Subject: Palletizing robot for our flour mills

We buy for an association of flour mills. The mills run their machines themselves and pay for every repair. Sacks of up to 50 kg are still stacked by hand, and we want to end that. We need a four-axis palletizing robot arm, complete with a gripper for sacks. Together the mills would take about 500 a year.

The arm must reach 3.15 m from its upright axis to the middle of the tool flange and carry 180 kg there, gripper included. The three main axes should turn at 110°/s or more, the tool at 250°/s. A lying sack measures up to 750 × 420 mm and is 150 to 220 mm thick. Sacks arrive on 60 mm rollers spaced 84 mm apart. Pallets of 1,200 × 1,000 mm, 150 mm high, lie on the floor with a long side 1.3 m from the robot's axis. Stacks grow to 2.0 m, pallet included.

The robot may take 1.3 × 1.3 m of floor and weigh 3 t at most. The ceiling beams hang at 4.6 m. We supply 400 V three-phase, with 3.2 kW as the mean draw, and air at 6 bar. The control cabinet with its drives is a separate order. Our other grippers have flanges to ISO 9409-1-200-6-M12 and must fit too. ISO 10218-1 applies.

There is flour dust everywhere, and we hose the machines down, so we ask for IP67. They work two shifts a day. Our fitters must be able to change oil and wearing parts on the spot. If an axis runs away at full speed, the arm must stop within its range, and the damage must stay with cheap parts that we can change ourselves.

We are looking for a middle-priced machine, not the cheapest one, with low running costs.

**Design reasoning**

## What the pallets and sacks ask

I design for 130°/s (2.27 rad/s) on the main axes. At 3.15 m that is 16 m/s², so a 50 kg sack pulls outward with 810 N and the full 180 kg with 2.9 kN.

The sack hangs up to 662 mm under the flange, down to the gripper's underside. To pass over a 2.0 m stack, the flange must rise to about 2.7 m. For the bottom layer it must come down to 0.85 m, between 1.5 and 2.1 m from the axis.

## Arms, and the height they stand at

The shoulder lies 300 mm in front of the waist axis. The lower arm is 1,280 mm, the forearm 1,350 mm, and the tool hangs 260 mm ahead of the wrist. The arms must stay 20° off straight or folded, or their linkage loses its lever. With the lower arm leaning 80° and the forearm drooping 10°, the reach is 300 + 1,261 + 1,329 + 260 = 3,150 mm.

| Choice | Taken | Rejected, and why |
|---|---|---|
| Height | pedestal, 1,260 mm | Base on the floor: the flange rises to only 2.3 m over the pallet |
| Forearm drive | crank on the shoulder axis and a drive rod | Drive at the elbow: at least 84 kg there, 1.05 kNm more at the shoulder |
| Level tool | two rods and an elbow link | Wrist motor: the load swinging out asks about 2 kNm of it, at the arm's end |
| Balance | spring cartridge | Counterweight: 5.4 kNm at 0.5 m takes 1,100 kg, and the robot passes 3 t |
| Sack grip | tines from below, pad from above | Suction: dusty, porous paper leaks |

On the pedestal the flange reaches 3.5 m over the pallet, and at 0.85 m it still reaches 2.6 m out. The wrist's highest point is 4.1 m, so a pedestal half a metre taller would meet the beams.

## Holding 180 kg without oversized motors

At full lean the shoulder would have to hold about 8 kNm, or 60 Nm at its motor. Two nested springs pull the lower arm upright. They give about 20 kN on a lever of 268 mm, or 5.4 kNm. One motor size then serves all three main axes, which also keeps the mills' spares few.

| Axis | Needs | Motor, through its gears | Reducer |
|---|---|---|---|
| Waist | 9.8 kNm to reach 110°/s in 0.9 s, full load at full reach (estimate) | 85 × 183 × 0.78 = 12.1 kNm peak | 3.9 rated, 9.8 peak |
| Shoulder | 3.5 kNm held, worst near 55° (estimate) | 32 × 171 × 0.78 = 4.3 kNm | 4.4 rated |
| Crank | 3.6 kNm held, forearm level (estimate) | 4.3 kNm | 4.4 rated |
| Tool | accelerating torque only, since its axis is upright | 7 × 81 × 0.78 = 442 Nm | 412 rated |

Top speeds ask 278 to 304 V of the 400 V. Each arm brake holds 48 × 171 = 8.2 kNm before friction.

The reducers' own bearings carry the links. A ball bearing between crank and lower arm lets each support the other, and it slides axially because each reducer already locates its link.

The levelling rods are 42 × 3 tubes. The rear one carries up to 12.6 kN, 216 mm outside the right elbow journal's shoulder. That is 2.7 kNm and 102 MPa in a 65 mm seat with a 22 mm bore.

## Stopping a runaway axis

Four steel cups in the frame end the travel of shoulder and crank. Each has 327 mm² of wall and yields at 235 × 327 = 77 kN. The drive's peak, with the 2.6 kNm of weight that the springs leave at full lean, presses with 13,600 / 0.23 = 59 kN, so a slow run against the stop leaves no mark. In a crash the cup folds. I estimate 5 kJ in 28 mm, against 4.3 kJ from the shoulder.

At the waist a 45 mm pin tips 35° each way, which allows the full ±180°, and then bends. Its 12 mm pivot sits in a 14 mm hole, so the pocket takes the blow and not the pivot.

## Gripping the sack

Seven 14 mm tines per jaw stand 84 mm apart and pass the 24 mm gaps between rollers with 5 mm on each side. A 63 mm cylinder pulls 1,680 N on 147 mm, or 247 Nm, and its end lock holds 294 Nm more without air. A thin sack's swing and weight ask 810 × 0.333 + 245 × 0.215 = 322 Nm, and the swing of the jaw's own 10 kg (estimate) asks 10 × 16 × 0.23 = 37 Nm more. Without air, the lock alone falls short. The pad holds sacks 130 to 250 mm thick.

## Pieces and how they are made

At 500 a year, patterns and simple dies pay, but pressure dies don't.

| Pieces | Material | Process, and what it asks |
|---|---|---|
| Base, frame, arms, crank, drive rod, elbow link, wrist | ductile iron | sand casting; 1.5° draft, core windows, raised bosses to machine |
| Rod and balancer eyes | cast steel | cast with cored eyes; the rods' eyes are bored after welding |
| Pedestal | S235 | cut plate and pipe, welded; top faced from 35 to 33 mm |
| Pins, journals, studs | 42CrMo4 | turned, seats ground |
| Waist gears | 42CrMo4 | hobbed, teeth induction-hardened |
| Spacers, piston, turning disc | C45 | turned |
| Levelling rods, balancer can | S235 tube | sawn |
| Crash cups | S235, normalised | turned; cold-drawn bar would crack as it folds |
| Springs | 54SiCr6 | coiled, shot-peened, preset |
| Motor shields and covers | A356 | gravity die casting, pilots turned |
| Motor housings | 6063-T6 | extruded, sawn, bored |
| Gripper plates | 6061-T6 | laser-cut, drilled |
| Tines | stainless 304 | bent rod |

Reducers, windings, rotors, brakes, resolvers, bearings, seals, cylinders and valves are bought.

## Leads through five turning joints

Eight lines start at the base's rear and rise through an 88 mm bore in the waist, where the bundle twists. Those for the tool run on inside both arms, with a service loop before the elbow and waves in the forearm. At the tool, air tube and bus cable wind five turns in a tray, which gives ±300°.

## Building it and keeping it running

The frame takes the waist reducer, then the base from below, and this unit goes on the pedestal. Lower arm and crank go between the cheeks together, and their reducers close in from both sides. Forearm, drive rod, wrist, harness, levelling rods, balancer, covers and gripper follow.

Oil plugs are reached from outside, and a tube leads the waist's oil to the base's side. A sight plug on each motor shows a leaking shaft seal. The rods' bearings are sealed. The balancer comes off with the lower arm upright and a 7 mm split spacer under its eye.

## Check against the brief

| Target | Verdict |
|---|---|
| Reach 3.15 m | met, 3,150 mm |
| 180 kg with gripper | to be tested; by the sums above the arms' drives hold it, but the waist's estimate leaves its reducer no margin, and the tilting load on the tool reducer's bearings isn't proven (item 8) |
| 110 and 250°/s | met, 130 and 300°/s at 3,705 to 4,050 rpm, with motors wound for 4,500 |
| Sacks, rollers | met, with 474 mm between the side pads, if the rollers lie free for about 420 mm on either side of the sack's middle, where the tines dip in; the mills must confirm this |
| Pallets, 2.0 m stacks | reach and height met; laying sacks close beside others to be tested |
| Floor 1.3 m, ceiling 4.6 m | met, 1.18 m on the floor and 4.1 m high; the sockets overhang the floor plate by 155 mm, 1.3 m up |
| 3 t | met, 2,485 kg estimated |
| 3.2 kW mean | to be tested |
| Tool flange | screw circle, pilot, dowel and the standard's rim of 250 mm met, so grippers can centre on pilot or rim; the hose tray comes off with our gripper, so other grippers need a tray of their own |
| IP67 | to be tested; the gripper's valves and switches are bought in IP67 too, since IP65 would miss it |
| ISO 10218-1 | to be tested; main axes have hard stops, brakes have release buttons |
| Two shifts | to be tested, after the sums of item 9 |
| Oil and wearing parts on the spot | oil met; the balancer's springs only as a whole cartridge, since closing it takes a press |
| Runaway stops within the range and damages only cheap parts | missed: the shoulder's cups fold until about 7° past its range, the waist reducer can suffer, and the tool axis has no stop |
| Middle price, low running costs | not costed; pieces, power and spares must be priced before release |

Weak points, open until the list below ends them:

- **Waist crash.** With the arm drawn in, a full-speed crash overloads the waist reducer, which must then be changed with the pin.
- **Arm crash.** After one at shoulder or crank, the reducer's bearings need inspection. At the crank's upper stop the front rod may touch the elbow link.
- **Missing stops.** A runaway tool axis can tear its air tube and bus cable. Only the controller keeps the two arms from folding flat.
- **Springs.** They see 755 MPa at full lean, or 870 MPa with the coils' curvature, which counts for fatigue. If every pick uses the whole stroke, they become wearing parts.
- **Sack drop.** The tine tips dip as the jaws open, so a sack falls about 50 mm. Close beside a sack already laid, the jaws must open above it, and the drop grows by that sack's thickness.

Still to do; the model that follows has none of it, and all of it holds up the release:

1. Give the jaws an end lock for (322 + 37) / 0.147 = 2,440 N plus a safety margin; it may need a larger cylinder.
2. Put stops between lower arm and crank that meet before the arms lie straight or flat.
3. Flour dust can explode: have the mills name the zone, and get all electrics approved for it, our own motors included.
4. Crush-test the arms' cups and move them inward by what they fold; at 7°, a forearm 2 mm longer keeps the reach. Check the reducers' bearings against the cups' mean 5,000 / 0.028 = 179 kN, soften the cups if they fail, and keep the front rod clear of the elbow link.
5. Work out a softer waist stop with a longer way, which may cost part of the ±180°.
6. Give the tool axis a stop before its hoses run out.
7. Fix the tray to the disc itself, clear of the flange's face, its pilot and the rim's lower end, so that it stays for other grippers.
8. Work out the waist's torque from the final masses, and lengthen the 0.9 s if it passes 9.8 kNm. Check the tool reducer's tilting load against its rating; if it fails, fit a larger one.
9. Work out the lives of springs, reducers and bearings for the mills' real strokes.
10. Ask the mills whether their sacks bear a drop of up to 50 + 220 = 270 mm; if not, the jaws must change.

design.py (build123d, millimetres) builds the pieces and their assembly, and ends with product, the parts list, where each made piece names the folder of its shop programs. Its other words: bodies: what moves as one, the first standing still; joins: how the copies of a body hold; joints: a tree, each at 0 in the pose drawn; stops: copies that meet at the end of a range; loops: pins that close a linkage; couples: gears, screws, belts and cables; followers: pushed along until they touch; springs: their two ends; cables: drawn only; order: each copy with the way it comes from, and how far; show: about six seconds of the product at work; stands: false if it is held, hung or bolted down; mounted: what a wall, door or bench holds; pushed: stays until it is moved on; yearly: how many are made in a year; spec: the ratings, loads, sizes and flows of such a product; drives: what moves each axis; tools: tool points with their payload; unit: two parts of one bought reducer or screw. Part 1 of 5:

FILE: design.py
"""Four-axis palletizing robot, 3.15 m reach and 180 kg, on a welded pedestal, with a bag gripper."""
from collections import namedtuple
from functools import cache
from math import acos, asin, atan2, copysign, cos, degrees, hypot, pi, radians, sin, sqrt, tan

from build123d import *


# ---------------------------------------------------------------- axes and pose
# Links are drawn in side view: their pins lie along Z, which is the robot's left.
PEDESTAL_H = 1260
SHOULDER_OUT, SHOULDER_UP = 300, 815
LOWER_ARM, FOREARM, CRANK = 1280, 1350, 500
TOOL_OUT, TOOL_DOWN = 260, 247
FRONT_PIN = (-270, 235)  # front levelling rod, from the elbow and from the wrist
REAR_PIN = (440, 140)  # rear levelling rod, from the shoulder and from the elbow
BALANCER_PIN = 270  # over the shoulder
FRONT_ROD_Z, REAR_ROD_Z, BALANCER_Z = -200, -390, 300
LEAN, DROOP = 36, 92  # as drawn: lower arm from upright, forearm from level
WAIST_TURN = -90  # as drawn: from the front of the base, which looks along +x
WAIST_RANGE, LEAN_RANGE, DROOP_RANGE, TOOL_RANGE = (-180, 180), (-42, 85), (-20, 120), (-300, 300)
DRAFT = 1.5

# An outline runs anticlockwise through corners (x, y, radius) and round bosses.
Boss = namedtuple("Boss", "x y r")

# ---------------------------------------------------------------- pedestal
FLOOR_W, FLOOR_T, FLOOR_CORNER, FLOOR_HOLE = 1180, 30, 40, 760
COLUMN_D, COLUMN_WALL = 900, 12.5
TOP_D, TOP_STOCK, TOP_T, TOP_HOLE = 1030, 35, 33, 620
GUSSET_H, GUSSET_W, GUSSET_T, GUSSET_TIP, GUSSET_TOE = 930, 300, 20, 15, 40
ANCHOR_AT = (535, 400)
LIFTING_HOLE = (490, -27)  # radius, angle

# ---------------------------------------------------------------- base
BASE_R, BASE_HALF, BASE_RIM, BASE_WALL, BASE_RELIEF = 440, 395, 64, 16, 6
NECK_R, NECK_ROOT, NECK_TOP = 258, 185, 205
BOX_REAR, BOX_FRONT, BOX_HALF, BOX_TOP = -696, -440, 372, 220
TUNNEL_HALF, TUNNEL_TOP = 120, 160
DECK_LOW, DECK_TOP, WELL_R = 98, 131, 240
BOLT_R, BOLT_PAIR, BOLT_PAD, BOLT_PAD_R, BOLT_SEAT = 400, 15, 90, 40, 55
FRONT_PAD, BOX_RIB_Y, BOX_RIB = (104, 116), 215, (75, 22, 185)  # rib: length, thickness, top
BASE_LUG_Y, BASE_LUG, BASE_LUG_HOLE = 352, [Boss(-412, 183, 34), (-470, 210, 10), (-470, 50, 5), (-366, 50, 5)], 25  # for slings
CONE_BOSS, SIDE_THREAD = (315, 160), (-25, 80)  # M10 threads for a user's fittings, on each side
DRAIN_R, DRAIN_Z, DRAIN_WALL, DRAIN_FITTING_L = 66, 34, 32, 22  # a tube leads the waist's oil from its lowest point to a plug in the side
# The frame's dog tips the stop pin over until shank and tail lie against the ends of its pocket, so that the waist stops 2 degrees past 180 each way
STOP_PIN_AT, STOP_PIN_D, STOP_PIN_ENDS, STOP_TILT, STOP_BLOCK = (-292, 148), 45, (-48, 130), 35, (112, 168)
STOP_PIVOT, STOP_PIVOT_HOLE = (12, 90), 14  # the pin hangs loosely, so that the pocket takes the blow and the pivot doesn't
DOG_Y, DOG_TOP, DOG_HALF, DOG_FLARE, DOG_EDGE, DOG_R = 224, 355, 18, 18, 10, 332
HATCH, HATCH_LID, HATCH_T, SOCKET_PLATE_T = (190, 130), (236, 176), 3, 6  # all three hatches
GASKET_T, GASKET_GAP, GASKET_STOP_D = 6, 4, 10  # the lids close on spacers and squeeze the foam by a third

# ---------------------------------------------------------------- frame, from the waist axis and the underside of the base
SHOULDER = (-SHOULDER_OUT, SHOULDER_UP)
CHEEK_IN, CHEEK_OUT, CHEEK_EDGE, FRAME_WALL, RING_R = 210, 335, 24, 17, 222
SKIRT_Y, FLOOR_Y, LIP_X = 215, 390, -398
CHEEK = [Boss(*SHOULDER, 282), (-497, 445, 70), (-200, 250, 45), (15, 250, 45), (15, 560, 400)]
CHEEK_FRONT = [(200, -110, 30), (470, 4 - CHEEK_OUT, 120), (1200, 4 - CHEEK_OUT, 30), (1200, CHEEK_OUT - 4, 30), (470, CHEEK_OUT - 4, 120), (200, 110, 30)]
HORN = [Boss(*REAR_PIN, 50), (20, 272, 20), (150, 175, 20), (258, -40, 20), (300, 60, 120)]  # from the shoulder
HORN_Z = (-286, -230)
SCOOP_Y, SCOOP_Z = 192, 252  # the left cheek is scooped for the balancer
POCKET_AT, POCKET = 162, (62, 58)  # core windows in the cheeks' rims
CABLE_WINDOW_AT, CABLE_WINDOW = (-315, 520), (140, 56)
BOARD_BOX_AT, BOARD_BOX, BOARD_BOX_Z = (150, 455), (250, 190), (-265, -110)
# At each end of its range a link's lug meets a buffer: a steel cup that bears the drive's peak without set, folds in a crash at speed, and is then changed
BUFFER_D, BUFFER_WALL, BUFFER_L, BUFFER_FLOOR = 30, 4, 70, 6
STOP_R, STOP_Z, STOP_HALF, LUG_IN, LUG_OUT, LUG_TOP = 230, 186, 30, 166, 258, 205
ARM_LUG, CRANK_LUG, OVERRUN = 8, 63, 1
MARKED = 128  # the lugs' marks meet the cheeks' here: lean 30, droop 65
LIFTING_BOSSES = [(100, -270), (38, 270)]  # angle and z on the cheeks' rims, for M20 eye bolts

# ---------------------------------------------------------------- arms
ARM_SIDE = [Boss(0, 0, 158), (250, -60, 300), (980, -80, 1000), Boss(LOWER_ARM, 0, 84), (1060, 150, 500), (600, 222, 1500), (-10, 222, 90)]
ARM_PLAN = [(-250, -100, 20), (340, -100, 500), (560, -128, 500), (860, -128, 500), (1060, -146, 500), (1450, -146, 20),
            (1450, 146, 20), (1060, 146, 500), (860, 130, 500), (450, 130, 500), (220, 150, 500), (-250, 150, 20)]
ARM_EDGE, ARM_WALL = 34, 14
ARCH_X, ARCH_Z = 45, (-60, 118)  # the open foot that the harness enters
FORK_X, FORK_IN, FORK_OUT = 1010, 102, 150
FOREARM_SIDE = [Boss(-CRANK, 0, 72), (-95, -325, 170), (600, -212, 4000), Boss(FOREARM, 0, 64), (330, -88, 1200), (-80, -95, 300), (-300, 5, 300)]
FOREARM_PLAN = [(-650, -85, 20), (0, -85, 3000), (1250, -55, 1000), (1500, -55, 20), (1500, 55, 20), (1250, 55, 1000), (0, 85, 3000), (-650, 85, 20)]
FOREARM_EDGE, FOREARM_WALL = 20, 10
HUB = [(-262, -160, 24), (312, -112, 16), (312, -70, 16), (150, 10, 300), Boss(0, 0, 90), (-170, 30, 300), (-285, 12, 24)]
HUB_ROOM = [(-225, -130, 20), (270, -125, 20), (270, -66, 20), (145, -4, 300), Boss(0, 0, 60), (-170, 14, 300), (-250, 0, 20)]
HUB_HALF, NOSE_HALF = 98, 58
SIDE_WINDOWS = [((14, -226), (192, -211)), ((462, -160), (640, -136))]
SIDE_WINDOW_W, FOREARM_HOLES = 56, [(-205, -105), (0, -105), (395, -165), (705, -128)]
FOREARM_PADS, PAD_PITCH, PAD_HIGH = [(262, -196), (770, -120), (1170, -44)], 36, 4  # each with two M8 threads, for a user's fittings
HUMP_WINDOW, NOSE_WINDOW, BELLY_WINDOW = ((-238, -232), 150, 96), ((1215, -80), 110, 62), ((215, -25), 110, 100)  # middle, length, width
TAIL_BLOCK, TAIL_SLOPE = ((-372, -152), 60), -126
CLEVIS_IN, CLEVIS_OUT, CLEVIS_DEEP = 38, 88, 76  # the forks that take the drive rod
CRANK_SIDE = [Boss(0, 0, 185), (300, -105, 400), Boss(CRANK, 0, 73), (290, 30, 200)]
CRANK_PLAN = [(-250, -166, 20), (270, -166, 150), (430, -85, 60), (650, -85, 20), (650, 85, 20), (385, 85, 40), (365, -60, 60), (280, -112, 80), (-250, -112, 20)]
ROD_EYE_R, ROD_HALF, ROD_DEEP, ROD_WIDE, ROD_FLUTE = 68, 35, 84, 56, (240, 40, 12)  # flute: start, width, depth
ROD_PLAN = [(-120, -32, 5), (90, -32, 300), (190, -ROD_WIDE / 2, 300)]
ROD_PLAN += [(LOWER_ARM - x, z, r) for x, z, r in ROD_PLAN[::-1]]
ROD_PLAN += [(x, -z, r) for x, z, r in ROD_PLAN[::-1]]
LINK = [Boss(0, 0, 76), Boss(*REAR_PIN, 46), (150, 268, 90), (15, 196, 120), Boss(*FRONT_PIN, 46)]
LINK_POCKETS = [[(-88, 26, 14), (-28, 96, 14), (-62, 194, 14), (-205, 240, 14), (-228, 172, 14)],
                [(-2, 84, 14), (82, -22, 14), (385, 98, 14), (388, 176, 14), (150, 245, 60), (18, 174, 100), (-42, 190, 10)]]
LINK_Z, LINK_HUB_Z, LINK_HUB_R, LINK_WEB = (-286, -232), (-290, -172), 66, 14
WRIST_WALL = [Boss(0, 0, 62), (-150, -10, 200), (-305, -95, 40), (-315, -182, 20), (-165, -182, 70)]
WRIST_PLAN = [(-400, 70, 5), (-190, 70, 200), (-70, 98, 100), (120, 98, 5), (120, 146, 5), (-60, 146, 100), (-215, 102, 200), (-400, 96, 5)]
WRIST_HORN = [Boss(*FRONT_PIN, 54), (-335, -172, 24), (-170, -172, 24), (-110, -30, 100)]
WRIST_HORN_FRONT = [(-250, -106, 5), (-130, -112, 200), (170, -168, 200), (350, -168, 5), (350, -116, 5), (170, -116, 200), (-110, -76, 200), (-250, -76, 5)]
HORN_RECESS = [(-296, -92, 16), (-150, -92, 16), (-160, -20, 40), (-262, 128, 14), (-296, 128, 14)]
DRUM_R, DRUM_Y = 98, (-205, -128)
JUNCTION_AT, JUNCTION = (-362, -32), (60, 76, 235)
CAN_D, CAN_WALL, CAN_TOP, CAN_END, NECK_END, NECK_D = 240, 12, 62, 680, 925, 84  # balancer, from the elbow
CAN_LID_T, CAN_END_T, CAN_SPIGOT = 15, 18, 2
CAN_EAR = [Boss(0, 0, 56), (CAN_TOP - 8, -114, 4), (CAN_TOP, -114, 4), (CAN_TOP, 114, 4), (CAN_TOP - 8, 114, 4)]
CAN_EAR_FRONT = [(-150, -3, 1), (-40, -21, 60), (40, -21, 60), (150, -3, 1), (150, 3, 1), (40, 21, 60), (-40, 21, 60), (-150, 3, 1)]
PISTON_ROD_D, PISTON_ROD_L, PISTON_T = 40, 810, 25
SPRINGS = {"outer": (205, 20, 8), "inner": (150, 15, 11)}  # outside, wire, active coils
SPRING_SEAT = {"outer": 0, "inner": 8}  # steps on piston and end plate centre both springs
SPRING_FREE = {"outer": 650, "inner": 630}  # 6 kN upright, 20 kN and 755 MPa at full lean; preset to solid at 850 MPa
EYE_R, EYE_HALF, EYE_SPIGOT, EYE_COLLAR, EYE_SHORT, EYE_STOP = 44, 23, 30, 45, 78, 56
ROD_TUBE, ROD_TUBE_START = (42, 3), 90  # cold-drawn, EN 10305

# ---------------------------------------------------------------- gripper, from the middle of the tool flange
DISC_D, DISC_T, FLANGE_PILOT, FLANGE_CIRCLE = 250, 32, 125, 200  # tool flange ISO 9409-1-200-6-M12
TRAY_R, TRAY_INNER, TRAY_T, TRAY_GAP, TRAY_SEAM = 275, 148, 6, 36, -14
TRAY_HOLE_R, TRAY_HOLE_D, TRAY_HOLES = 232, 56, (10, 40, 60, 80, 110)
POST_R, POSTS = 265, (25, 95)
SPIRAL_R, SPIRAL_FROM, SPIRAL_TURNS = (142, 235), 125, 5  # air tube and bus cable wind in the tray like a clock spring
HOSE_TIE, HOSE_SLOPE, HOSE_R, HOSE_BUNDLE = (114, 92), 1, TRAY_INNER - 8.5, (19, 11)  # radius and height of the boss where their fixed end is clamped
CONDUIT_D, CONDUIT_UP, HOLDER_R, HOLDER_ANGLE = 22, 22, 257, 44
PILLAR_D, PILLAR_L, PILLAR_SPIGOT, WASHER_T = 34, 182, 20, 5
DECK, DECK_T, CHEEK_T = (630, 400), 12, 15
DECK_Z = -TRAY_T - PILLAR_L - DECK_T
JAW_OUT, JAW_DROP, JAW_SHAFT_D, JAW_BORE, JAW_STROKE = 215, 40, 20, 63, 125  # the stroke opens a jaw by 62 degrees
JAW_HALF, JAW_SHAFT_HALF, JAW_BOSS = DECK[0] / 2 - 2 * CHEEK_T - 2, DECK[0] / 2 + 0.5, 28
CROSS_ROD_AT, CROSS_ROD_D, JAW_BAR_AT, JAW_BAR = (-28, -147), 16, (45, -195), (40, 40)  # from the jaw's shaft, outward and up
JAW_ARM = [Boss(0, 0, 30), Boss(*CROSS_ROD_AT, 24), (22, -222, 20), (68, -222, 8), (68, -160, 20), (30, -85, 30)]
APRON, APRON_MIDDLE, APRON_SCREWS, SIDE_PAD, SIDE_PAD_MIDDLE, SHEET_T = (596, 92), -24, (-30, -60), (560, 116), -233, 3
TINES, TINE_PITCH, TINE_D, TINE_DOWN, TINE_IN, TINE_BEND, TINE_CHAMFER = 7, 84, 14, 415, 180, 32, 3
TINE_PIN, TINE_PIN_UP, TINE_SCREW_UP = (6, 35), 8, -6  # the pin carries and clocks a tine, the set screw takes up its play
CYLINDER_AT, CYLINDER_SIDE, CYLINDER_PIN, BARREL, BARREL_CAP, PORT_OUT = (-385, -2), 240, 16, (32, 278), (75, 36), 62
PRESS_BODY, PRESS_STROKE, PRESS_PAD, PRESS_PAD_T, PRESS_DROP, PRESS_PORTS = (112, 64, 174), 125, (300, 280), 6, 36, (28, 120)
PAD_POST_D, PAD_POST_L, PAD_SCREW_L, PAD_STUD_L, PAD_STUD_IN = 20, 164, 25, 30, 12  # the pad holds sacks 130 to 250 thick
VALVES_AT, VALVES, SENSOR_BOX_AT, SENSOR_BOX = (-110, -162), (260, 64, 56), (160, -162), (200, 56, 28)

# ---------------------------------------------------------------- bought units
Bearing = namedtuple("Bearing", "name d outer wide grams")  # C3 clearance where both rings are pressed
ROLLER = Bearing("sealed double-row roller bearing SL04 5010 C3", 50, 80, 40, 760)
SMALL_ROLLER = Bearing("sealed double-row roller bearing SL04 5006 C3", 30, 55, 34, 350)
LINK_ROLLER = Bearing("sealed double-row roller bearing SL04 5013 C3", 65, 100, 46, 1320)
ELBOW_TAPER = Bearing("tapered roller bearing 32014 X", 70, 110, 25, 840)
WRIST_TAPER = Bearing("tapered roller bearing 32010 X", 50, 80, 20, 370)
SUPPORT = Bearing("ball bearing 6024-2RS", 120, 180, 28, 2100)
ELBOW_SEAL, WRIST_SEAL, TUBE_SEAL = (85, 110, 12), (60, 80, 8), (100, 120, 12)

# Heights of a reducer count from its output face. ring and out_ring: circle, number, thread.
Reducer = namedtuple("Reducer", "name ratio out long hollow body body_z flange flange_z ring out_ring grams")
WAIST_GEAR = Reducer("hollow cycloidal reducer RV-400CS, 3920 Nm, with main bearings", 33.14, 345, 150, 150, 420, (25, 143), 485, (95, 125), (455, 16, 12), (280, 12, 16), 135000)
ARM_GEAR = Reducer("cycloidal reducer RV-450E-171, 4410 Nm, with main bearings", 171, 260, 135, 60, 320, (15, 133), 370, (85, 115), (345, 16, 12), (200, 12, 16), 66400)
TOOL_GEAR = Reducer("cycloidal reducer RV-42N-81, 412 Nm, with main bearings", 81, 110, 66, 36, 133, (9, 64), 159, (24, 42), (146, 12, 6), (80, 8, 10), 6300)

# Heights of a motor count from its flange face. Both windings give 75 V per 1000 rpm, or 1.24 Nm/A: at the axes' top speeds, 3705 to 4050 rpm,
# that is 278 to 304 V of the 400. Stall torque at top speed is a duty of under a second; the rated power holds for a cycle's mean.
# The main stator has many poles and a coil on each tooth: its thin yoke and short heads leave room for a wide and long air gap
# socket_x: of the power and the signal socket. screws: lengths of the rear shield, brake, cover, shaft end, flange and front shield screws.
Motor = namedtuple("Motor", "size corner circle screw pilot front body rear cover stator bore stack stub key end_screw "
                            "tie tie_at small front_bearing rear_bearing seal brake brake_key socket socket_x lead screws")
Socket = namedtuple("Socket", "thread d long")  # of the body, with its plug on; no two sizes mate
SIGNAL_SOCKET, MAIN_SOCKET, SMALL_SOCKET, BUS_SOCKET = Socket(16, 26, 46), Socket(24, 46, 76), Socket(12, 21, 46), Socket(16, 20, 40)
MAIN = Motor(180, 34, 200, 12, 114, 24, 146, 18, 72, 156, 112, 110, (32, 78), (10, 8, 56), 12,
             6, (79, 44), 5, Bearing("ball bearing 6208-2RS C3", 40, 80, 18, 370), Bearing("ball bearing 6206-2RS", 30, 62, 16, 200), (40, 55, 7), (120, 36), (8, 7, 22),
             MAIN_SOCKET, (28, -26), 3.6, (35, 45, 80, 40, 45, 40))
SMALL = Motor(130, 21, 145, 8, 95, 20, 82, 16, 58, 110, 66, 48, (19, 45), (6, 6, 28), 6,
              5, (55.5, 33), 5, Bearing("ball bearing 6205-2RS C3", 25, 52, 15, 130), Bearing("ball bearing 6204-2RS", 20, 47, 14, 110), (25, 37, 7), (80, 26), (5, 5, 16),
              SMALL_SOCKET, (26, -18), 2, (30, 35, 70, 20, 35, 35))
SPIGOT, COVER_SPIGOT, COVER_WALL, RESOLVER = 4, 3, 6, (58, 40, 28, 12, 20)  # resolver: flange, body, bore, shaft, height
PITCH = {3: 0.5, 4: 0.7, 5: 0.8, 6: 1, 8: 1.25, 10: 1.5, 12: 1.75, 16: 2, 20: 2.5, 24: 3}
CLEAR = {3: 3.4, 4: 4.5, 5: 5.5, 6: 6.6, 8: 9, 10: 11, 12: 13.5, 16: 17.5, 20: 22, 24: 30}
HEAD = {3: 5.5, 4: 7, 5: 8.5, 6: 10, 8: 13, 10: 16, 12: 18, 16: 24, 20: 30, 24: 36}
SLIP, TIGHT, SEAT, LIGHT_SEAT = 0.05, 0.05, 0.02, 0.012  # taken off a sliding shaft; added to a pressed one; added under a bearing (m5, k5)
HOUSED, SHRUNK, BOND = 0.04, 0.08, 0.1  # taken off the seat of an outer ring or key (P7, P9); added to a large pressed ring; added to a stator's seat for its epoxy
CENTRED = 0.02  # taken off a pilot that centres a motor, reducer, brake or resolver (g6)
WAVE_SPRING = 2.5  # as fitted, behind a motor's floating bearing

# ---------------------------------------------------------------- joints
WAIST_FACE = 125  # the waist reducer's output face, over the underside of the base
MODULE, WHEEL_TEETH, PINION_TEETH, BACKLASH, GEAR_Y, GEAR_T, GEAR_WEB, GEAR_PILOT = 3, 127, 23, 0.12, 322, 30, 16, 130
GEAR_CENTRES, WAIST_MOTOR_ANGLE, WAIST_MOTOR_Y, OIL_ROOM_R = MODULE * (WHEEL_TEETH + PINION_TEETH) / 2, 33, 404, 206
OUTPUT_Z, PILOT, SUPPORT_Z = 165, 5, -104
DIAMOND_PIN, DIAMOND_SHANK, DIAMOND_LAND, DIAMOND_ANGLE = (12, 27), 12, 2.5, 60  # clocks a large reducer's carrier, which its pilot centres
DIAMOND_IN = 13.5  # pressed home, the pin is shut in between the floors of its two holes
SUPPORT_FLOAT = 1.5  # each reducer locates its own link; the bearing between them slides in the lower arm
FLANGE_R, FLANGE_RIM, FLANGE_FACE, FLANGE_T, FLANGE_SPIGOT, FLANGE_HUB, PLUG_BOSS = 220, 18, 22, 30, 10, 5, 26
TOOL_FACE = DISC_T - 4 - TOOL_DOWN
PIN_D, PIN_HEAD, PIN_RECESS, JOURNAL_D, ELBOW_SEAT, WRIST_SEAT = 70, 80, 12, 90, 56, 26
STUD_D, STUD_IN, COLLAR_D, SHORT_FOOT, LONG_FOOT, STUD_WASHER_T = 40, 30, 40, 52, 68, 3
CAP_T, COVER_T, PIN_COVER_T = 8, 15, 5
STUD_FACE_REAR, STUD_FACE_BALANCER, STUD_FACE_LINK, STUD_FACE_WRIST = -290, 272, -228, -172
SHORT_COLLAR = BALANCER_Z - STUD_FACE_BALANCER - SMALL_ROLLER.wide / 2
LONG_COLLAR = STUD_FACE_REAR - REAR_ROD_Z - SMALL_ROLLER.wide / 2
TIE_ROD = (-326, 94)
MEASURE_BOARD, MEASURE_BOARD_AT, BRAKE_BOARD, BRAKE_BOARD_AT, BOARD_T, STANDOFF = (112, 76), (-34, 22), (62, 76), (58, 22), 1.6, 12
BUTTONS, BATTERY_AT, BATTERY, BATTERY_EAR = [(x, -42) for x in (12, 35, 58, 81)], (-46, -42), (68, 38, 38), 40
ENTRY, ENTRY_WALL, ENTRY_PITCH, ENTRY_SPREAD = (110, 56), 14, (19, 24), 1.5  # where the leads leave the board box and the connector box
LOOM = {"waist": (15, 14, 24), "shoulder": (15, 14, 8), "tool": (9, 14, -8), "air": (10, 14, -24),  # diameter, and place in the cable tube
        "signal": (10, -14, 24), "brakes": (7, -14, 8), "crank": (15, -14, -8), "bus": (8, -14, -24)}
TIE_WIDE, TIE_HIGH, TIE_REACH, TIE_POST, WAIST_BUNDLE, ARM_BUNDLE = 12, 26, 72, 66, (44, 64), (11, 51)  # the harness's ties
AXES = ("waist", "shoulder", "tool", "crank")  # in the order of their plugs
RESOLVER_PLUGS, SIGNAL_PLUG, BATTERY_PLUG = [(x, -28) for x in (-36, -12, 12, 36)], (30, 28), (-30, 28)
BRAKE_PLUGS, BUTTON_PLUGS, SUPPLY_PLUG = [(x, -10) for x in (-18, -6, 6, 18)], [(x, 26) for x in (-18, -6, 6, 18)], (0, -28)
POWER_SOCKET_AT, POWER_SOCKET, ROUND_SOCKETS, AIR_INLET_AT, EARTH_AT = (0, 30), (140, 44), [(-62, -32), (-18, -32)], (26, -32), (68, -32)


def polar(r, angle, centre=(0, 0)):
    return centre[0] + r * cos(radians(angle)), centre[1] + r * sin(radians(angle))


def ring(circle, count, start=0):
    return [polar(circle / 2, start + 360 * k / count) for k in range(count)]


def grid(x, y, at=(0, 0)):
    """The corners of a rectangle; two points if x or y is 0."""
    return [(at[0] + a, at[1] + b) for a in sorted({-x, x}) for b in sorted({-y, y})]


def fourfold(x, y):
    return [(x, y), (-y, x), (-x, -y), (y, -x)]


def level(z, at=(0, 0), way=1):
    """A face square to Z that looks up or down."""
    return Plane((*at, z), x_dir=(1, 0, 0), z_dir=(0, 0, way))


def upright(x=0, z=0, y=0, way=1):
    """In a link's side view, a face that looks up or down."""
    return Plane((x, y, z), x_dir=(1, 0, 0), z_dir=(0, way, 0))


QUARTERS = (45, 135, 225, 315)
WAIST_MOTOR_AT = polar(GEAR_CENTRES, 90 - WAIST_MOTOR_ANGLE)
ANCHORS = grid(*ANCHOR_AT) + grid(*ANCHOR_AT[::-1])
BASE_BOLTS = [polar(BOLT_R, quarter + side * BOLT_PAIR / 2) for quarter in QUARTERS for side in (-1, 1)]
BASE_DOWELS = ring(2 * BOLT_R, 2, 45)
BASE_HATCH = Plane(((BOX_REAR + BOX_FRONT) / 2, 0, BOX_TOP - 2), x_dir=(0, 1, 0), z_dir=(0, 0, 1))
SOCKET_HATCH = Plane((BOX_REAR + 7, 0, BOX_TOP / 2), x_dir=(0, -1, 0), z_dir=(-1, 0, 0))
BOARD_HATCH = Plane((*BOARD_BOX_AT, BOARD_BOX_Z[0]), x_dir=(-1, 0, 0), z_dir=(0, 0, -1))
HATCH_SCREWS = grid(107, 77) + grid(0, 77)
FLANGE_SCREWS, FLANGE_PLUGS, GEAR_SCREWS = ring(410, 18, 10), ring(300, 4, 70), ring(160, 6)
FRAME_PLUGS = grid(0, 70, (-140, 0)) + [(170, 0)]
POWER_SOCKET_SCREWS, BATTERY_SCREWS = grid(65, 16, POWER_SOCKET_AT), grid(BATTERY_EAR, 0, BATTERY_AT)
BOARD_SCREWS = [grid(w / 2 - 4.5, h / 2 - 4.5) for w, h in (MEASURE_BOARD, BRAKE_BOARD)]
STANDOFFS = [(at[0] + x, at[1] + y) for at, screws in zip((MEASURE_BOARD_AT, BRAKE_BOARD_AT), BOARD_SCREWS) for x, y in screws] + BATTERY_SCREWS
JUNCTION_SCREWS, JUNCTION_GLANDS = grid(0, 24, (-16, 0)), (135, 105, 24, 50)  # air and bus in, air and bus out
RESOLVER_SCREWS, SOCKET_THREAD, BRAKE_SPIGOT = grid(25, 0), 15, 2.5
TOOL_BOLTS, TOOL_DOWEL = ring(FLANGE_CIRCLE, 6, 30), ring(FLANGE_CIRCLE, 1)
TRAY_POSTS = [polar(POST_R, TRAY_SEAM + 120 * k + a) for k in range(3) for a in POSTS]
HOLDER, HOLDER_SCREWS = Location(polar(HOLDER_R, HOLDER_ANGLE), HOLDER_ANGLE), grid(0, 9)
CAN_SCREWS = ring(CAN_D - CAN_WALL, 12)
CHEEK_SCREWS = grid(DECK[0] / 2 - CHEEK_T / 2, 160) + grid(DECK[0] / 2 - CHEEK_T / 2, 0)
FEET = [(way * CYLINDER_SIDE, way * (JAW_OUT + CYLINDER_AT[0])) for way in (-1, 1)]
FOOT_SCREWS, PRESS_SCREWS, PAD_SCREWS = grid(28, 16), grid(40, 23), grid(20, 0)
FOOT_THREADS = [(y, x) for x, y in FOOT_SCREWS]
PORTS = (BARREL[0] + BARREL_CAP[1] / 2, BARREL[1] - BARREL_CAP[1] / 2)
VALVE_SCREWS, SENSOR_BOX_SCREWS = grid(VALVES[0] / 2 - 8, 0), grid(SENSOR_BOX[0] / 2 - 8, 0)
SENSOR_PORTS = grid(20, 13) + grid(60, 13)
BAR_SCREWS = grid(11, 11, JAW_BAR_AT)
APRON_HOLES = [(way * (JAW_HALF + CHEEK_T / 2), v) for way in (-1, 1) for v in APRON_SCREWS]
TINE_TOP = (JAW_BAR_AT[0], JAW_BAR_AT[1] + JAW_BAR[1] / 2 + 3)
TINE_Z = [TINE_PITCH * (k - (TINES - 1) / 2) for k in range(TINES)]
TINE_PINS, TINE_SCREWS = ([(z, up) for z in TINE_Z] for up in (TINE_PIN_UP, TINE_SCREW_UP))
SIDE_PAD_Z = [TINE_PITCH * k for k in (-2.5, -0.5, 0.5, 2.5)]

# ---------------------------------------------------------------- machined features; each plane lies on the face and looks out of the metal
Bore = namedtuple("Bore", "name plane faced steps")  # faced: diameter of the facing cut; steps: (diameter, depth), H7 where they fit
Spigot = namedtuple("Spigot", "name plane faced d long")  # stands on its shoulder
Land = namedtuple("Land", "name plane inner outer")  # a faced ring
Pad = namedtuple("Pad", "name plane size")  # a faced rectangle
Groove = namedtuple("Groove", "name plane bore cord")  # for an O-ring
Keyway = namedtuple("Keyway", "name plane wide deep long")
Holes = namedtuple("Holes", "name plane points d depth kind pitch", defaults=("drill", None))  # drill, tap, ream or sink
Turned = namedtuple("Turned", "start outside inside holes chamfer", defaults=((), (), 1))  # steps: (diameter, where it ends)
LEAD_IN, GROOVE_WIDE, GROOVE_DEEP, PAD_CORNER, TOOLING = 1, 1.35, 0.78, 10, 9
FLANGE_RING, MAIN_RING, SMALL_RING, BUTTON_RING = (379, 4), (124, 3), (102, 3), (12, 1.5)
HUB_RING, BASE_RING, DISC_RING = (236, 4), (176, 4), (48, 3)  # under the reducers' output faces


def through(thickness, d):
    """How far a tap goes in a through hole."""
    return thickness + 2.2 * PITCH[d]


def case_screws(gear):
    return ring(*gear.ring[:2], 180 / gear.ring[1])


def output_screws(gear):
    return ring(*gear.out_ring[:2], 180 / gear.out_ring[1])


def output_dowel(gear):
    return ring(gear.out_ring[0], 1)


def dowel_d(gear):
    return 6 if gear is TOOL_GEAR else 12


def motor_screws(motor):
    return ring(motor.circle, 4, 45)


def motor_threads(motor, plane):
    return Holes("motor screws", plane, motor_screws(motor), motor.screw, 2 * motor.screw + 1, "tap")


def mark(plane):
    """One of two drilled dots that stand side by side in an axis's marked pose, within half a turn of its motor; the resolver gives the rest."""
    return Holes("zero mark", plane, [(0, 0)], 4, 2)


def stud_seat(plane, long=False):
    """A long stud's screw comes from behind; a short one's goes through it into the casting."""
    floor = plane.offset(-STUD_IN - 1)
    return [Bore("stud seat", plane, 84, [(STUD_D, STUD_IN + 1)]), Holes("stud screw", floor, [(0, 0)], *((CLEAR[20], 36) if long else (12, 36, "tap")))]


def pin_seats(at, inner, outer):
    return [Bore("pin seat", level(way * outer, at, way), 104, [(PIN_HEAD, PIN_RECESS), (PIN_D, outer - inner + 1)]) for way in (1, -1)]


def output_seat(way):
    face = level(way * OUTPUT_Z, way=way)
    return [Bore("reducer pilot", face.offset(PILOT), 298, [(ARM_GEAR.out, PILOT)]), Groove("O-ring", face, *HUB_RING),
            Holes("reducer screws", face, output_screws(ARM_GEAR), 16, 29, "tap"),
            Holes("dowel", face, output_dowel(ARM_GEAR), 12, 13, "ream")]


def buffer_seat(angle, way, side):
    """On the frame, square to the face of a lug that comes to stand at angle."""
    at = polar(STOP_HALF + BUFFER_L, angle + way * 90, polar(STOP_R, angle, SHOULDER))
    return Plane((*at, side * STOP_Z), x_dir=(0, 0, 1), z_dir=(*polar(1, angle - way * 90), 0))


def lug_mark(angle, side):
    return mark(Plane((*polar(LUG_OUT - 1, angle), side * (STOP_Z + 8)), z_dir=(*polar(1, angle), 0)))


ARM_LUG_ROOT, CRANK_LUG_ROOT = 132, -154
CRANK_EAR = [(130, -100, 10), (LUG_OUT + 10, -STOP_HALF - 10, 16), (LUG_OUT + 10, STOP_HALF + 10, 16), (130, 100, 10)]  # carries the lug
END_STOPS = [(lug + limit + way * OVERRUN, way, side) for lug, limits, side in ((90 + ARM_LUG, LEAN_RANGE, 1), (CRANK_LUG, DROOP_RANGE, -1)) for limit, way in zip(limits, (-1, 1))]
BUFFER_SEATS = [buffer_seat(*stop) for stop in END_STOPS]
HORN_STUD = level(STUD_FACE_REAR, (REAR_PIN[0] - SHOULDER_OUT, REAR_PIN[1] + SHOULDER_UP), -1)
BALANCER_STUD = level(STUD_FACE_BALANCER, (-SHOULDER_OUT, SHOULDER_UP + BALANCER_PIN))
LINK_FRONT_STUD, LINK_REAR_STUD, WRIST_STUD = level(STUD_FACE_LINK, FRONT_PIN), level(STUD_FACE_REAR, REAR_PIN, -1), level(STUD_FACE_WRIST, FRONT_PIN, -1)
BASE_ENTRY, FRAME_TIE = Plane((BOX_FRONT - BASE_WALL - 6, 0, 81), x_dir=(0, 0, -1), z_dir=(-1, 0, 0)), Plane((0, FLOOR_Y, 0), x_dir=(0, 0, 1), z_dir=(0, 1, 0))
TIE_SCREW, BASE_EARTH_AT, FOREARM_TAPER = [(-TIE_REACH, 0)], (-TIE_REACH, 60), (FOREARM_PLAN[2][1] - FOREARM_PLAN[1][1]) / FOREARM_PLAN[2][0]
ARM_TIE = level(ARM_PLAN[2][1], (610, -22), -1)
FOREARM_TIE = Plane((*FOREARM_HOLES[2], FOREARM_PLAN[1][1] + FOREARM_TAPER * FOREARM_HOLES[2][0]), x_dir=(1, 0, FOREARM_TAPER), z_dir=(FOREARM_TAPER, 0, -1))
WAIST_CASE_Y, TOOL_CASE_Y = WAIST_FACE + WAIST_GEAR.flange_z[1], TOOL_FACE + TOOL_GEAR.flange_z[1]
PAD_THREADS, TAIL_FACE = grid(PAD_PITCH / 2, 0), Plane((*polar(18, TAIL_SLOPE, TAIL_BLOCK[0]), 0), z_dir=(*polar(1, TAIL_SLOPE), 0))
WRIST_PLUGS = [Plane((x - TOOL_OUT, DRUM_Y[1] - 13, z), z_dir=(x, 0, z)) for x, z in (polar(DRUM_R, 0), polar(DRUM_R, 160))]
DRAIN_PLUG = upright(z=DRAIN_Z, y=(DRAIN_Z - BASE_RELIEF) * tan(radians(DRAFT)) - BASE_HALF - 0.2, way=-1)
DRAIN_ENDS = level(DECK_LOW, (0, -DRAIN_R), -1), upright(z=DRAIN_Z, y=DRAIN_WALL - BASE_HALF)
STOP_PIVOT_SEAT = Plane((-WELL_R - 2, 0, STOP_PIN_AT[1]), x_dir=(0, 1, 0), z_dir=(1, 0, 0))
LIFTING_SEATS = [Plane((*polar(CHEEK[0].r + 10, angle, SHOULDER), z), x_dir=(0, 0, 1), z_dir=(*polar(1, angle), 0)) for angle, z in LIFTING_BOSSES]
WRIST_TIE = Plane((-TOOL_OUT, HOSE_TIE[1] - TOOL_DOWN, -HOSE_TIE[0]), x_dir=(-1, HOSE_SLOPE, 0), z_dir=(0, 0, -1))


def forearm_pads(side):
    """The tops of the pads on one side of the forearm, which lie along its windows."""
    return [Plane((x, y, side * (FOREARM_PLAN[-2][1] - FOREARM_TAPER * x + PAD_HIGH)), x_dir=(*polar(1, 8), 0), z_dir=(0, 0, side)) for x, y in FOREARM_PADS]


BASE_CUTS = [
    *(Bore("foot", level(0, polar(BOLT_R, quarter), -1), 186, []) for quarter in QUARTERS),
    Land("seat of the carrier screws", level(DECK_LOW, way=-1), 90, 312),
    Bore("reducer pilot", level(DECK_TOP), 0, [(WAIST_GEAR.out, DECK_TOP - WAIST_FACE), (TUBE_SEAL[0], DECK_TOP - DECK_LOW + 1)]),
    Groove("O-ring", level(WAIST_FACE), *BASE_RING),
    *(Bore("bolt hole", level(0, at, -1), 0, [(CLEAR[24], BOLT_SEAT)]) for at in BASE_BOLTS),
    *(Bore("bolt seat", level(BOLT_PAD, at), 0, [(48, BOLT_PAD - BOLT_SEAT), (CLEAR[24], BOLT_PAD - BOLT_SEAT + 2)]) for at in BASE_BOLTS),
    *(Holes("sling hole", upright(*BASE_LUG[0][:2], way * (BASE_LUG_Y + 12), way), [(0, 0)], BASE_LUG_HOLE, 25) for way in (1, -1)),
    Holes("drains", level(DECK_TOP), ring(416, 4, 45), TOOLING, 40),
    Holes("carrier screws", level(WAIST_FACE), output_screws(WAIST_GEAR), CLEAR[16], 30),
    Holes("reducer dowel", level(WAIST_FACE), output_dowel(WAIST_GEAR), 12, 13, "ream"),
    Holes("pedestal dowels", level(0, way=-1), [(x, -y) for x, y in BASE_DOWELS], 16.25, 22),
    Holes("earth", BASE_ENTRY, [BASE_EARTH_AT], 6, 14, "tap"),
    Holes("oil drain", DRAIN_ENDS[0], [(0, 0)], 12, DECK_TOP - DECK_LOW, "tap", 1.5), Holes("drain plug", DRAIN_PLUG, [(0, 0)], 12, DRAIN_WALL + 3, "tap", 1.5),
    Holes("stop pivot", STOP_PIVOT_SEAT.offset(4), [(0, 0)], STOP_PIVOT[0], STOP_PIVOT[1] + 4, "ream"),
    Holes("threads", level(CONE_BOSS[1]), grid(0, CONE_BOSS[0]), 10, 15, "tap"),
    *(Holes("threads", upright(*SIDE_THREAD, way * (BASE_HALF - 1), way), [(0, 0)], 10, 26, "tap") for way in (1, -1)),
    mark(Plane((0, 0.4 - NECK_R, NECK_TOP - 4), z_dir=(0, -1, 0))),
    *(Holes("hatch screws", hatch, HATCH_SCREWS, 6, 18, "tap") for hatch in (BASE_HATCH, SOCKET_HATCH))]
FRAME_CUTS = [
    Bore("waist reducer seat", upright(y=SKIRT_Y, way=-1), 2 * NECK_R + 4, [(WAIST_GEAR.flange + 4, WAIST_CASE_Y - SKIRT_Y), (WAIST_GEAR.body, WAIST_CASE_Y - SKIRT_Y + 22)]),
    Holes("waist reducer screws", upright(y=WAIST_CASE_Y, way=-1), case_screws(WAIST_GEAR), 12, 24, "tap"),
    Bore("cable tube seal", upright(y=FLOOR_Y), 0, [TUBE_SEAL[1:], (TUBE_SEAL[0] + 6, 27)]),
    Holes("oil plugs", upright(y=FLOOR_Y), FRAME_PLUGS, 12, 30, "tap", 1.5),
    Holes("cable tie", FRAME_TIE, TIE_SCREW, 6, 12, "tap"),
    Pad("waist motor face", upright(*WAIST_MOTOR_AT, WAIST_MOTOR_Y), (MAIN.size + 18,) * 2),
    Bore("waist motor pilot", upright(*WAIST_MOTOR_AT, WAIST_MOTOR_Y), 0, [(MAIN.pilot, 29)]),
    motor_threads(MAIN, upright(*WAIST_MOTOR_AT, WAIST_MOTOR_Y)),
    *(cut for way in (1, -1) for cheek in [level(way * CHEEK_OUT, SHOULDER, way)] for seat in [CHEEK_OUT - OUTPUT_Z - ARM_GEAR.flange_z[0]] for cut in (
        Bore("arm reducer seat", cheek, 2 * RING_R + 4, [(ARM_GEAR.flange + 4, seat), (ARM_GEAR.body, CHEEK_OUT - CHEEK_IN + 1)]),
        Holes("arm reducer screws", cheek.offset(-seat), case_screws(ARM_GEAR), 12, 24, "tap"),
        Holes("flange screws", cheek, FLANGE_SCREWS, 10, 20, "tap"),
        Holes("tooling holes", cheek, [(x, way * y) for x, y in ((-150, -245), (140, -300), (205, -150))], TOOLING, CHEEK_OUT - CHEEK_IN + 1))),
    *stud_seat(HORN_STUD, True), *stud_seat(BALANCER_STUD),
    *(Holes("eye bolt", seat, [(0, 0)], 20, 42, "tap") for seat in LIFTING_SEATS),
    *(Holes("buffer", seat, [(0, 0)], 6, 16, "tap") for seat in BUFFER_SEATS),
    mark(level(-NECK_R, (0, SKIRT_Y + 6), -1)),
    *(mark(Plane((*polar(CHEEK[0].r - 5, MARKED, SHOULDER), way * (CHEEK_IN + 6)), z_dir=(*polar(1, MARKED), 0))) for way in (1, -1)),
    Pad("board hatch", BOARD_HATCH, (BOARD_BOX[0] + 4, BOARD_BOX[1] + 4)),
    Holes("hatch screws", BOARD_HATCH, HATCH_SCREWS, 6, 14, "tap")]
MOTOR_FLANGE_CUTS = [
    Spigot("pilot", level(0, way=-1), 2 * FLANGE_R + 4, ARM_GEAR.flange + 4 - CENTRED, FLANGE_SPIGOT),
    Groove("O-ring", level(0, way=-1), *FLANGE_RING),
    Land("screw seats", level(FLANGE_RIM), 386, 2 * FLANGE_R + 4),
    Holes("flange screws", level(FLANGE_RIM), FLANGE_SCREWS, CLEAR[10], FLANGE_RIM + 1),
    Holes("oil plugs", level(PLUG_BOSS), FLANGE_PLUGS, 12, 25, "tap", 1.5),
    Bore("motor pilot", level(FLANGE_T), 256, [(MAIN.pilot, FLANGE_T + FLANGE_HUB + 1)]),
    motor_threads(MAIN, level(FLANGE_T))]
LOWER_ARM_CUTS = [
    *output_seat(1),
    Bore("support bearing seat", level(SUPPORT_Z, way=-1), 222, [(SUPPORT.outer + SEAT, SUPPORT.wide + SUPPORT_FLOAT), (SUPPORT.outer - 14, ARCH_Z[0] - SUPPORT_Z + 1)]),
    *(Bore("journal seat", level(way * FORK_OUT, (LOWER_ARM, 0), way), 130, [(JOURNAL_D, FORK_OUT - FORK_IN + 1)]) for way in (1, -1)),
    Holes("cable tie", ARM_TIE, [(0, 0)], CLEAR[8], ARM_WALL + 4),
    lug_mark(ARM_LUG, 1)]

FOREARM_CUTS = [
    *(Bore("elbow bearing seat", level(way * HUB_HALF, way=way), 150, [(ELBOW_TAPER.outer - HOUSED, HUB_HALF - ELBOW_SEAT), (ELBOW_TAPER.outer - 10, HUB_HALF + 1)]) for way in (1, -1)),
    *(Bore("wrist bearing seat", level(way * NOSE_HALF, (FOREARM, 0), way), 106, [(WRIST_TAPER.outer - HOUSED, NOSE_HALF - WRIST_SEAT), (WRIST_TAPER.outer - 8, NOSE_HALF + 1)]) for way in (1, -1)),
    *pin_seats((-CRANK, 0), CLEVIS_IN, CLEVIS_OUT),
    *(Holes("threads", pad, PAD_THREADS, 8, 17, "tap") for way in (1, -1) for pad in forearm_pads(way)), Holes("threads", TAIL_FACE, [(0, 0)], 8, 14, "tap"),
    *(Holes("tooling holes", level(way * HUB_HALF, way=way), [(x, way * y) for x, y in FOREARM_HOLES], TOOLING, 42) for way in (1, -1))]
CRANK_CUTS = [
    *output_seat(-1),
    Spigot("support bearing seat", level(SUPPORT_Z), SUPPORT.d + 44, SUPPORT.d + SEAT, SUPPORT.wide),
    *pin_seats((CRANK, 0), CLEVIS_IN, CLEVIS_OUT),
    Holes("tooling holes", level(-167, way=-1), [(-115, -115), (-115, 115), (115, -115), (240, 25)], TOOLING, 58),
    lug_mark(CRANK_LUG, -1)]
DRIVE_ROD_CUTS = [cut for x in (0, LOWER_ARM) for cut in (
    Bore("bearing seat", level(ROD_HALF, (x, 0)), 110, [(ROLLER.outer - HOUSED, ROD_HALF + ROLLER.wide / 2), (ROLLER.outer - 8, ROD_HALF + ROLLER.wide / 2 + 2)]),
    Bore("back face", level(-ROD_HALF, (x, 0), -1), 110, [(ROLLER.outer - 8, ROD_HALF - ROLLER.wide / 2)]))]
DRIVE_ROD_CUTS += [Holes("tooling holes", level(ROD_HALF), [(90, 0), (LOWER_ARM - 90, 0)], TOOLING, 2 * ROD_HALF)]
ELBOW_LINK_CUTS = [
    *(Bore("bearing seat", level(z, way=way), 140, [(LINK_ROLLER.outer - HOUSED, LINK_ROLLER.wide + 2), (LINK_ROLLER.outer - 8, 60)]) for z, way in zip(LINK_HUB_Z, (-1, 1))),
    *stud_seat(LINK_FRONT_STUD), *stud_seat(LINK_REAR_STUD, True),
    Holes("tooling holes", level(LINK_Z[1]), [(-110, 120), (140, 200), (320, 130)], TOOLING, 40)]
WRIST_CUTS = [
    *pin_seats((0, 0), NOSE_HALF + 4, FORK_OUT), *stud_seat(WRIST_STUD),
    Bore("reducer seat", upright(-TOOL_OUT, y=DRUM_Y[0], way=-1), 2 * DRUM_R + 4,
         [(TOOL_GEAR.flange + 3, TOOL_CASE_Y - DRUM_Y[0]), (TOOL_GEAR.body, TOOL_FACE + TOOL_GEAR.long + 3 - DRUM_Y[0]), (SMALL.pilot, DRUM_Y[1] - DRUM_Y[0] + 1)]),
    Holes("reducer screws", upright(-TOOL_OUT, y=TOOL_CASE_Y, way=-1), case_screws(TOOL_GEAR), 6, 14, "tap"),
    Pad("motor face", upright(-TOOL_OUT, y=DRUM_Y[1]), (SMALL.size + 4,) * 2),
    motor_threads(SMALL, upright(-TOOL_OUT, y=DRUM_Y[1])),
    *(Holes("grease plug", plug, [(0, 0)], 12, DRUM_R - SMALL.pilot / 2 + 5, "tap", 1.5) for plug in WRIST_PLUGS),
    Holes("hose tie", WRIST_TIE, [(0, 0)], 6, 12, "tap"), mark(level(DRUM_R, (-TOOL_OUT, DRUM_Y[0] + 6))),
    Holes("junction box screws", upright(*JUNCTION_AT, DRUM_Y[1]), JUNCTION_SCREWS, CLEAR[6], 24),
    Holes("drains", upright(y=-150), grid(0, 45, (-153, 0)), TOOLING, 26)]
EYE_CUTS = [Bore("bearing seat", level(EYE_HALF), 76, [(SMALL_ROLLER.outer - HOUSED, EYE_HALF + SMALL_ROLLER.wide / 2), (SMALL_ROLLER.outer - 5, 2 * EYE_HALF + 1)]),
            Bore("back face", level(-EYE_HALF, way=-1), 76, [])]
ROD_EYE_CUTS = [*EYE_CUTS, Bore("end of the shank", Plane.YZ.offset(ROD_TUBE_START + EYE_SPIGOT), ROD_TUBE[0] + 6, []),
                Spigot("shank", Plane.YZ.offset(ROD_TUBE_START), ROD_TUBE[0] + 24, ROD_TUBE[0] - 2 * ROD_TUBE[1] - 0.2, EYE_SPIGOT)]
BALANCER_EYE_CUTS = [*EYE_CUTS, Bore("rod face", Plane.YZ.offset(EYE_SHORT), EYE_STOP + 6, []), Holes("rod stud", Plane.YZ.offset(EYE_SHORT), [(0, 0)], 20, 28, "tap")]
CAN_EAR_CUTS = [Bore("bearing seat", level(24), 104, [(ROLLER.outer - HOUSED, 24 + ROLLER.wide / 2), (ROLLER.outer - 6, 49)]), Bore("back face", level(-24, way=-1), 104, [])]
TOP_PLATE_CUTS = [Land("seat of the base", level(TOP_T), TOP_HOLE + 70, TOP_D + 6),
                  Holes("base bolts", level(TOP_T), BASE_BOLTS + ring(2 * LIFTING_HOLE[0], 2, LIFTING_HOLE[1]), 24, through(TOP_T, 24), "tap"),
                  Holes("dowels", level(TOP_T), BASE_DOWELS, 16, 20, "ream"),
                  Holes("tooling holes", level(TOP_STOCK), ring(TOP_HOLE + 36, 4, 45), TOOLING, TOP_STOCK + 1)]
CENTRE_GEAR_CUTS = [Bore("hub", level(GEAR_T), 0, [(186, GEAR_T - GEAR_WEB), (GEAR_PILOT, GEAR_T + 1)]),
                    Holes("hub screws", level(GEAR_WEB), GEAR_SCREWS, CLEAR[10], GEAR_WEB + 1),
                    Holes("oil holes", level(GEAR_T), ring(280, 4, 45), 12, GEAR_T + 1)]


def end_hole(z, way, d, depth):
    return [Holes("end thread", level(z, way=way), [(0, 0)], d, depth, "tap")]


def tapped_rod(d, z0, z1, thread, depth):
    return Turned(z0, [(d, z1)], holes=end_hole(z0, -1, thread, depth) + end_hole(z1, 1, thread, depth))


def fork_pin(bearing, ear_in, ear_out):
    """Pressed into the near ear; it draws the bearings' inner rings against its shoulder."""
    head, tip = ear_out - PIN_RECESS, 42 - ear_out
    return Turned(tip, [(50 - SLIP, -bearing), (50 + SEAT, bearing), (60, ear_in), (PIN_D + TIGHT, head), (PIN_HEAD - 2, head + 6)], holes=end_hole(tip, -1, 16, 30))


def fork_sleeve(bearing, ear_in, ear_out):
    """Slides in the far ear, on the pin's end."""
    return Turned(6 - ear_out, [(PIN_D - SLIP, -ear_in), (60, -bearing)], [(28, 24 - ear_out), (CLEAR[16], 40 - ear_out), (50, -bearing)])


def cone_spacer(bearing, half, seal, shoulder):
    """Ground to the measured length between two inner rings, less 0.05 of preload; the screw or nut clamps them solid on it. Its belly keeps it near the axis till then."""
    return Turned(-half, [(seal[0], 6 - half), (bearing.outer - shoulder - 2, half - 6), (seal[0], half)], [(bearing.d + 0.3, half)])


def stud(collar):
    """Pressed in, and drawn down on a foot that takes the rod's moment into the casting's face.
    The long one's foot lifts at 2000 Nm under its M20 and bears 1260; the short one's at 640 Nm under its M12 and bears 560."""
    tip, long = collar + SMALL_ROLLER.wide - 0.5, collar > SHORT_COLLAR
    steps = [(STUD_D + TIGHT, 0), (LONG_FOOT if long else SHORT_FOOT, collar - 7), (COLLAR_D, collar), (SMALL_ROLLER.d + SEAT, tip)]
    return Turned(-STUD_IN, steps, holes=end_hole(-STUD_IN, -1, 20, 56) + end_hole(tip, 1, 12, 24)) if long else Turned(-STUD_IN, steps, [(CLEAR[12], tip)])


def motor_levels(motor):
    """Where rear shield, cover, brake and resolver begin, and where the cover ends."""
    shield = motor.front + motor.body
    brake = shield + motor.rear + COVER_SPIGOT
    return shield, shield + motor.rear, brake, brake + motor.brake[1], shield + motor.rear + motor.cover


def stack_start(motor):
    return motor.front + (motor.body - motor.stack) / 2


def motor_shaft(motor):
    shield, _, _, resolver, _ = motor_levels(motor)
    front, rear = motor.front_bearing, motor.rear_bearing
    return Turned(-motor.stub[1], [(motor.stub[0] - SEAT, -SPIGOT), (front.d + LIGHT_SEAT, motor.front + SPIGOT), (front.d + 8, stack_start(motor)), (front.d + 3 + TIGHT, stack_start(motor) + motor.stack),
                                   (rear.d + 6, shield - SPIGOT), (rear.d + LIGHT_SEAT, shield - SPIGOT + rear.wide), (rear.d - 5, resolver + 2), (RESOLVER[3] - SLIP, resolver + RESOLVER[4])],
                  holes=end_hole(-motor.stub[1], -1, motor.end_screw, 2.5 * motor.end_screw), chamfer=0.5)


def keyways(motor):
    """For the pinion or input gear, and for the brake's hub."""
    seats = [(motor.stub[0], -(motor.stub[1] + SPIGOT) / 2, motor.key), (motor.rear_bearing.d - 5, motor_levels(motor)[2] + motor.brake[1] / 2, motor.brake_key)]
    return [Keyway("keyway", Plane((d / 2, 0, z), x_dir=(0, 0, 1), z_dir=(1, 0, 0)), wide - HOUSED, high / 2 + 1, long) for d, z, (wide, high, long) in seats]


def tie_points(motor):
    return fourfold(*motor.tie_at)


def cover_points(motor):
    return fourfold(*motor.tie_at[::-1])


def brake_points(motor):
    return ring(motor.brake[0] - 10, 3, 90)


def lead_hole(motor, socket):
    """In the rear shield, under the power (0) or the signal socket (1)."""
    return motor.socket_x[socket], -sqrt((motor.stator / 4 + motor.brake[0] / 4 - 1) ** 2 - motor.socket_x[socket] ** 2)


def leak_port(motor):
    """Oil that passes the shaft seal shows here, before it reaches the bearing."""
    up = motor.front + SPIGOT - motor.front_bearing.wide - 1
    return Plane((0, up * tan(radians(DRAFT)) - motor.size / 2, up), x_dir=(1, 0, 0), z_dir=(0, -1, 0))


def socket_seats(motor):
    """On the cover's drafted side: power, then resolver, thermistor and brake."""
    up = 0.6 * motor.cover
    return [Plane((x, up * tan(radians(DRAFT)) - motor.size / 2, motor_levels(motor)[1] + up), x_dir=(1, 0, 0), z_dir=(0, -1, tan(radians(DRAFT)))) for x in motor.socket_x]


def front_shield_cuts(motor):
    bearing, whole = motor.front_bearing, 1.4 * motor.size
    steps = [(bearing.outer - HOUSED, bearing.wide), (bearing.outer - 8, bearing.wide + 2), (motor.seal[1], bearing.wide + 2 + motor.seal[2]), (bearing.d + 4, motor.front + 2 * SPIGOT + 1)]
    return [Spigot("housing pilot", level(motor.front), whole, motor.stator, SPIGOT), Spigot("flange pilot", level(0, way=-1), whole, motor.pilot - CENTRED, SPIGOT),
            Bore("bearing and seal seats", level(motor.front + SPIGOT), 0, steps),
            Groove("O-ring", level(0, way=-1), *(MAIN_RING if motor is MAIN else SMALL_RING)),
            Holes("leak port", leak_port(motor), [(0, 0)], 5, (motor.size - bearing.outer) / 2 + 8), Holes("leak plug", leak_port(motor), [(0, 0)], 6, 10, "tap"),
            Holes("flange screws", level(motor.front), motor_screws(motor), CLEAR[motor.screw], motor.front + 1),
            Holes("housing screws", level(0, way=-1), [(x, -y) for x, y in tie_points(motor)], motor.tie, motor.front + 1, "sink")]


def rear_shield_cuts(motor):
    (shield, cover, brake, *_), bearing, whole = motor_levels(motor), motor.rear_bearing, 1.4 * motor.size
    return [Spigot("housing pilot", level(shield, way=-1), whole, motor.stator, SPIGOT), Spigot("cover pilot", level(cover), whole, motor.stator - 2 - 2 * SLIP, COVER_SPIGOT),
            Bore("bearing seat", level(shield - SPIGOT, way=-1), 0, [(bearing.outer + SEAT, bearing.wide + WAVE_SPRING), (bearing.outer - 8, bearing.wide + WAVE_SPRING + 2)]),
            Bore("shaft hole", level(brake), 0, [(bearing.outer - 8, brake - shield + SPIGOT - bearing.wide - WAVE_SPRING)]),
            Holes("housing screws", level(cover), tie_points(motor), CLEAR[motor.tie], motor.rear + 1),
            Holes("cover screws", level(cover), cover_points(motor), motor.small, through(motor.rear, motor.small), "tap"),
            Holes("brake screws", level(brake), brake_points(motor), motor.small, 11, "tap"),
            *(Holes("leads", level(brake), [lead_hole(motor, socket)], d, brake - shield + SPIGOT + 1) for socket, d in enumerate((round(3 * motor.lead + 1), 5)))]


def motor_cover_cuts(motor):
    _, cover, *_, top = motor_levels(motor)
    rim = level(cover, way=-1)
    return [Bore("pilot", rim, 1.4 * motor.size, [(motor.stator - 2, COVER_SPIGOT + 1)]),
            Holes("room for the housing screws", rim, [(x, -y) for x, y in tie_points(motor)], HEAD[motor.tie] + 1, motor.tie + 1),
            Holes("cover screws", level(top), cover_points(motor), motor.small, motor.cover + 1, "sink"),
            *(Holes("socket", seat, [(0, 0)], socket.thread, 28, "tap", 1.5) for seat, socket in zip(socket_seats(motor), (motor.socket, SIGNAL_SOCKET)))]


def motor_housing_cuts(motor):
    shield = motor_levels(motor)[0]
    return [Bore("stator seat", level(motor.front, way=-1), 1.4 * motor.size, [(motor.stator + BOND, (motor.body + motor.stack) / 2)]),
            Bore("rear pilot", level(shield), 1.4 * motor.size, [(motor.stator + BOND, SPIGOT + 2)]),
            *(Holes("screw ports", level(z, way=way), [(x, way * y) for x, y in tie_points(motor)], motor.tie, 20, "tap") for z, way in ((motor.front, -1), (shield, 1)))]


ROD_FORK, WRIST_FORK = (ROLLER.wide / 2, CLEVIS_IN, CLEVIS_OUT), (WRIST_SEAT + WRIST_TAPER.wide, NOSE_HALF + 4, FORK_OUT)
ELBOW_RING, LINK_RINGS = ELBOW_SEAT + ELBOW_TAPER.wide, (LINK_HUB_Z[0] + 2, LINK_HUB_Z[1] - 2 - LINK_ROLLER.wide)
ELBOW_SPACER, WRIST_SPACER = cone_spacer(ELBOW_TAPER, ELBOW_SEAT, ELBOW_SEAL, 10), cone_spacer(WRIST_TAPER, WRIST_SEAT, WRIST_SEAL, 8)
JOURNAL_TIP, LINK_SHOULDER = ELBOW_SEAT - 8, 78  # the journals' tips centre the spacer
JOURNAL_END = BALANCER_Z + ROLLER.wide / 2
LEFT_JOURNAL = Turned(JOURNAL_TIP, [(ELBOW_TAPER.d + SEAT, ELBOW_RING), (ELBOW_SEAL[0], FORK_IN), (JOURNAL_D + TIGHT, FORK_OUT), (116, FORK_OUT + 12), (100, FORK_OUT + 24),
                                   (76, BALANCER_Z - 28), (60, BALANCER_Z - ROLLER.wide / 2), (ROLLER.d + SEAT, JOURNAL_END - 0.5)],
                      holes=end_hole(JOURNAL_TIP, -1, 20, 50) + end_hole(JOURNAL_END - 0.5, 1, 12, 26))
RIGHT_JOURNAL = Turned(LINK_RINGS[0] + 0.5, [(LINK_ROLLER.d + SEAT, LINK_HUB_Z[1] - 2), (LINK_SHOULDER, -FORK_OUT - 12), (116, -FORK_OUT), (JOURNAL_D + TIGHT, -FORK_IN),
                                             (ELBOW_SEAL[0], -ELBOW_RING), (ELBOW_TAPER.d + SEAT, -JOURNAL_TIP)], [(CLEAR[20], -JOURNAL_TIP)])  # the rear rod's 12.6 kN bend it to 102 MPa
LINK_SPACER = Turned(LINK_RINGS[0] + LINK_ROLLER.wide, [(LINK_SHOULDER, LINK_RINGS[1])], [(LINK_ROLLER.d + 0.5, LINK_RINGS[1])], chamfer=0.5)
RIGHT_CAP, END_CAP = (Turned(0, [(d, CAP_T)], [(CLEAR[screw], CAP_T)]) for d, screw in ((LINK_SHOULDER, 20), (COLLAR_D, 12)))
LEFT_CAP, ROD_COVER = (Turned(0, [(hub, high), (d, COVER_T)], [(CLEAR[12], COVER_T)]) for hub, high, d in ((62, 6, 96), (COLLAR_D, 7.5, 70)))
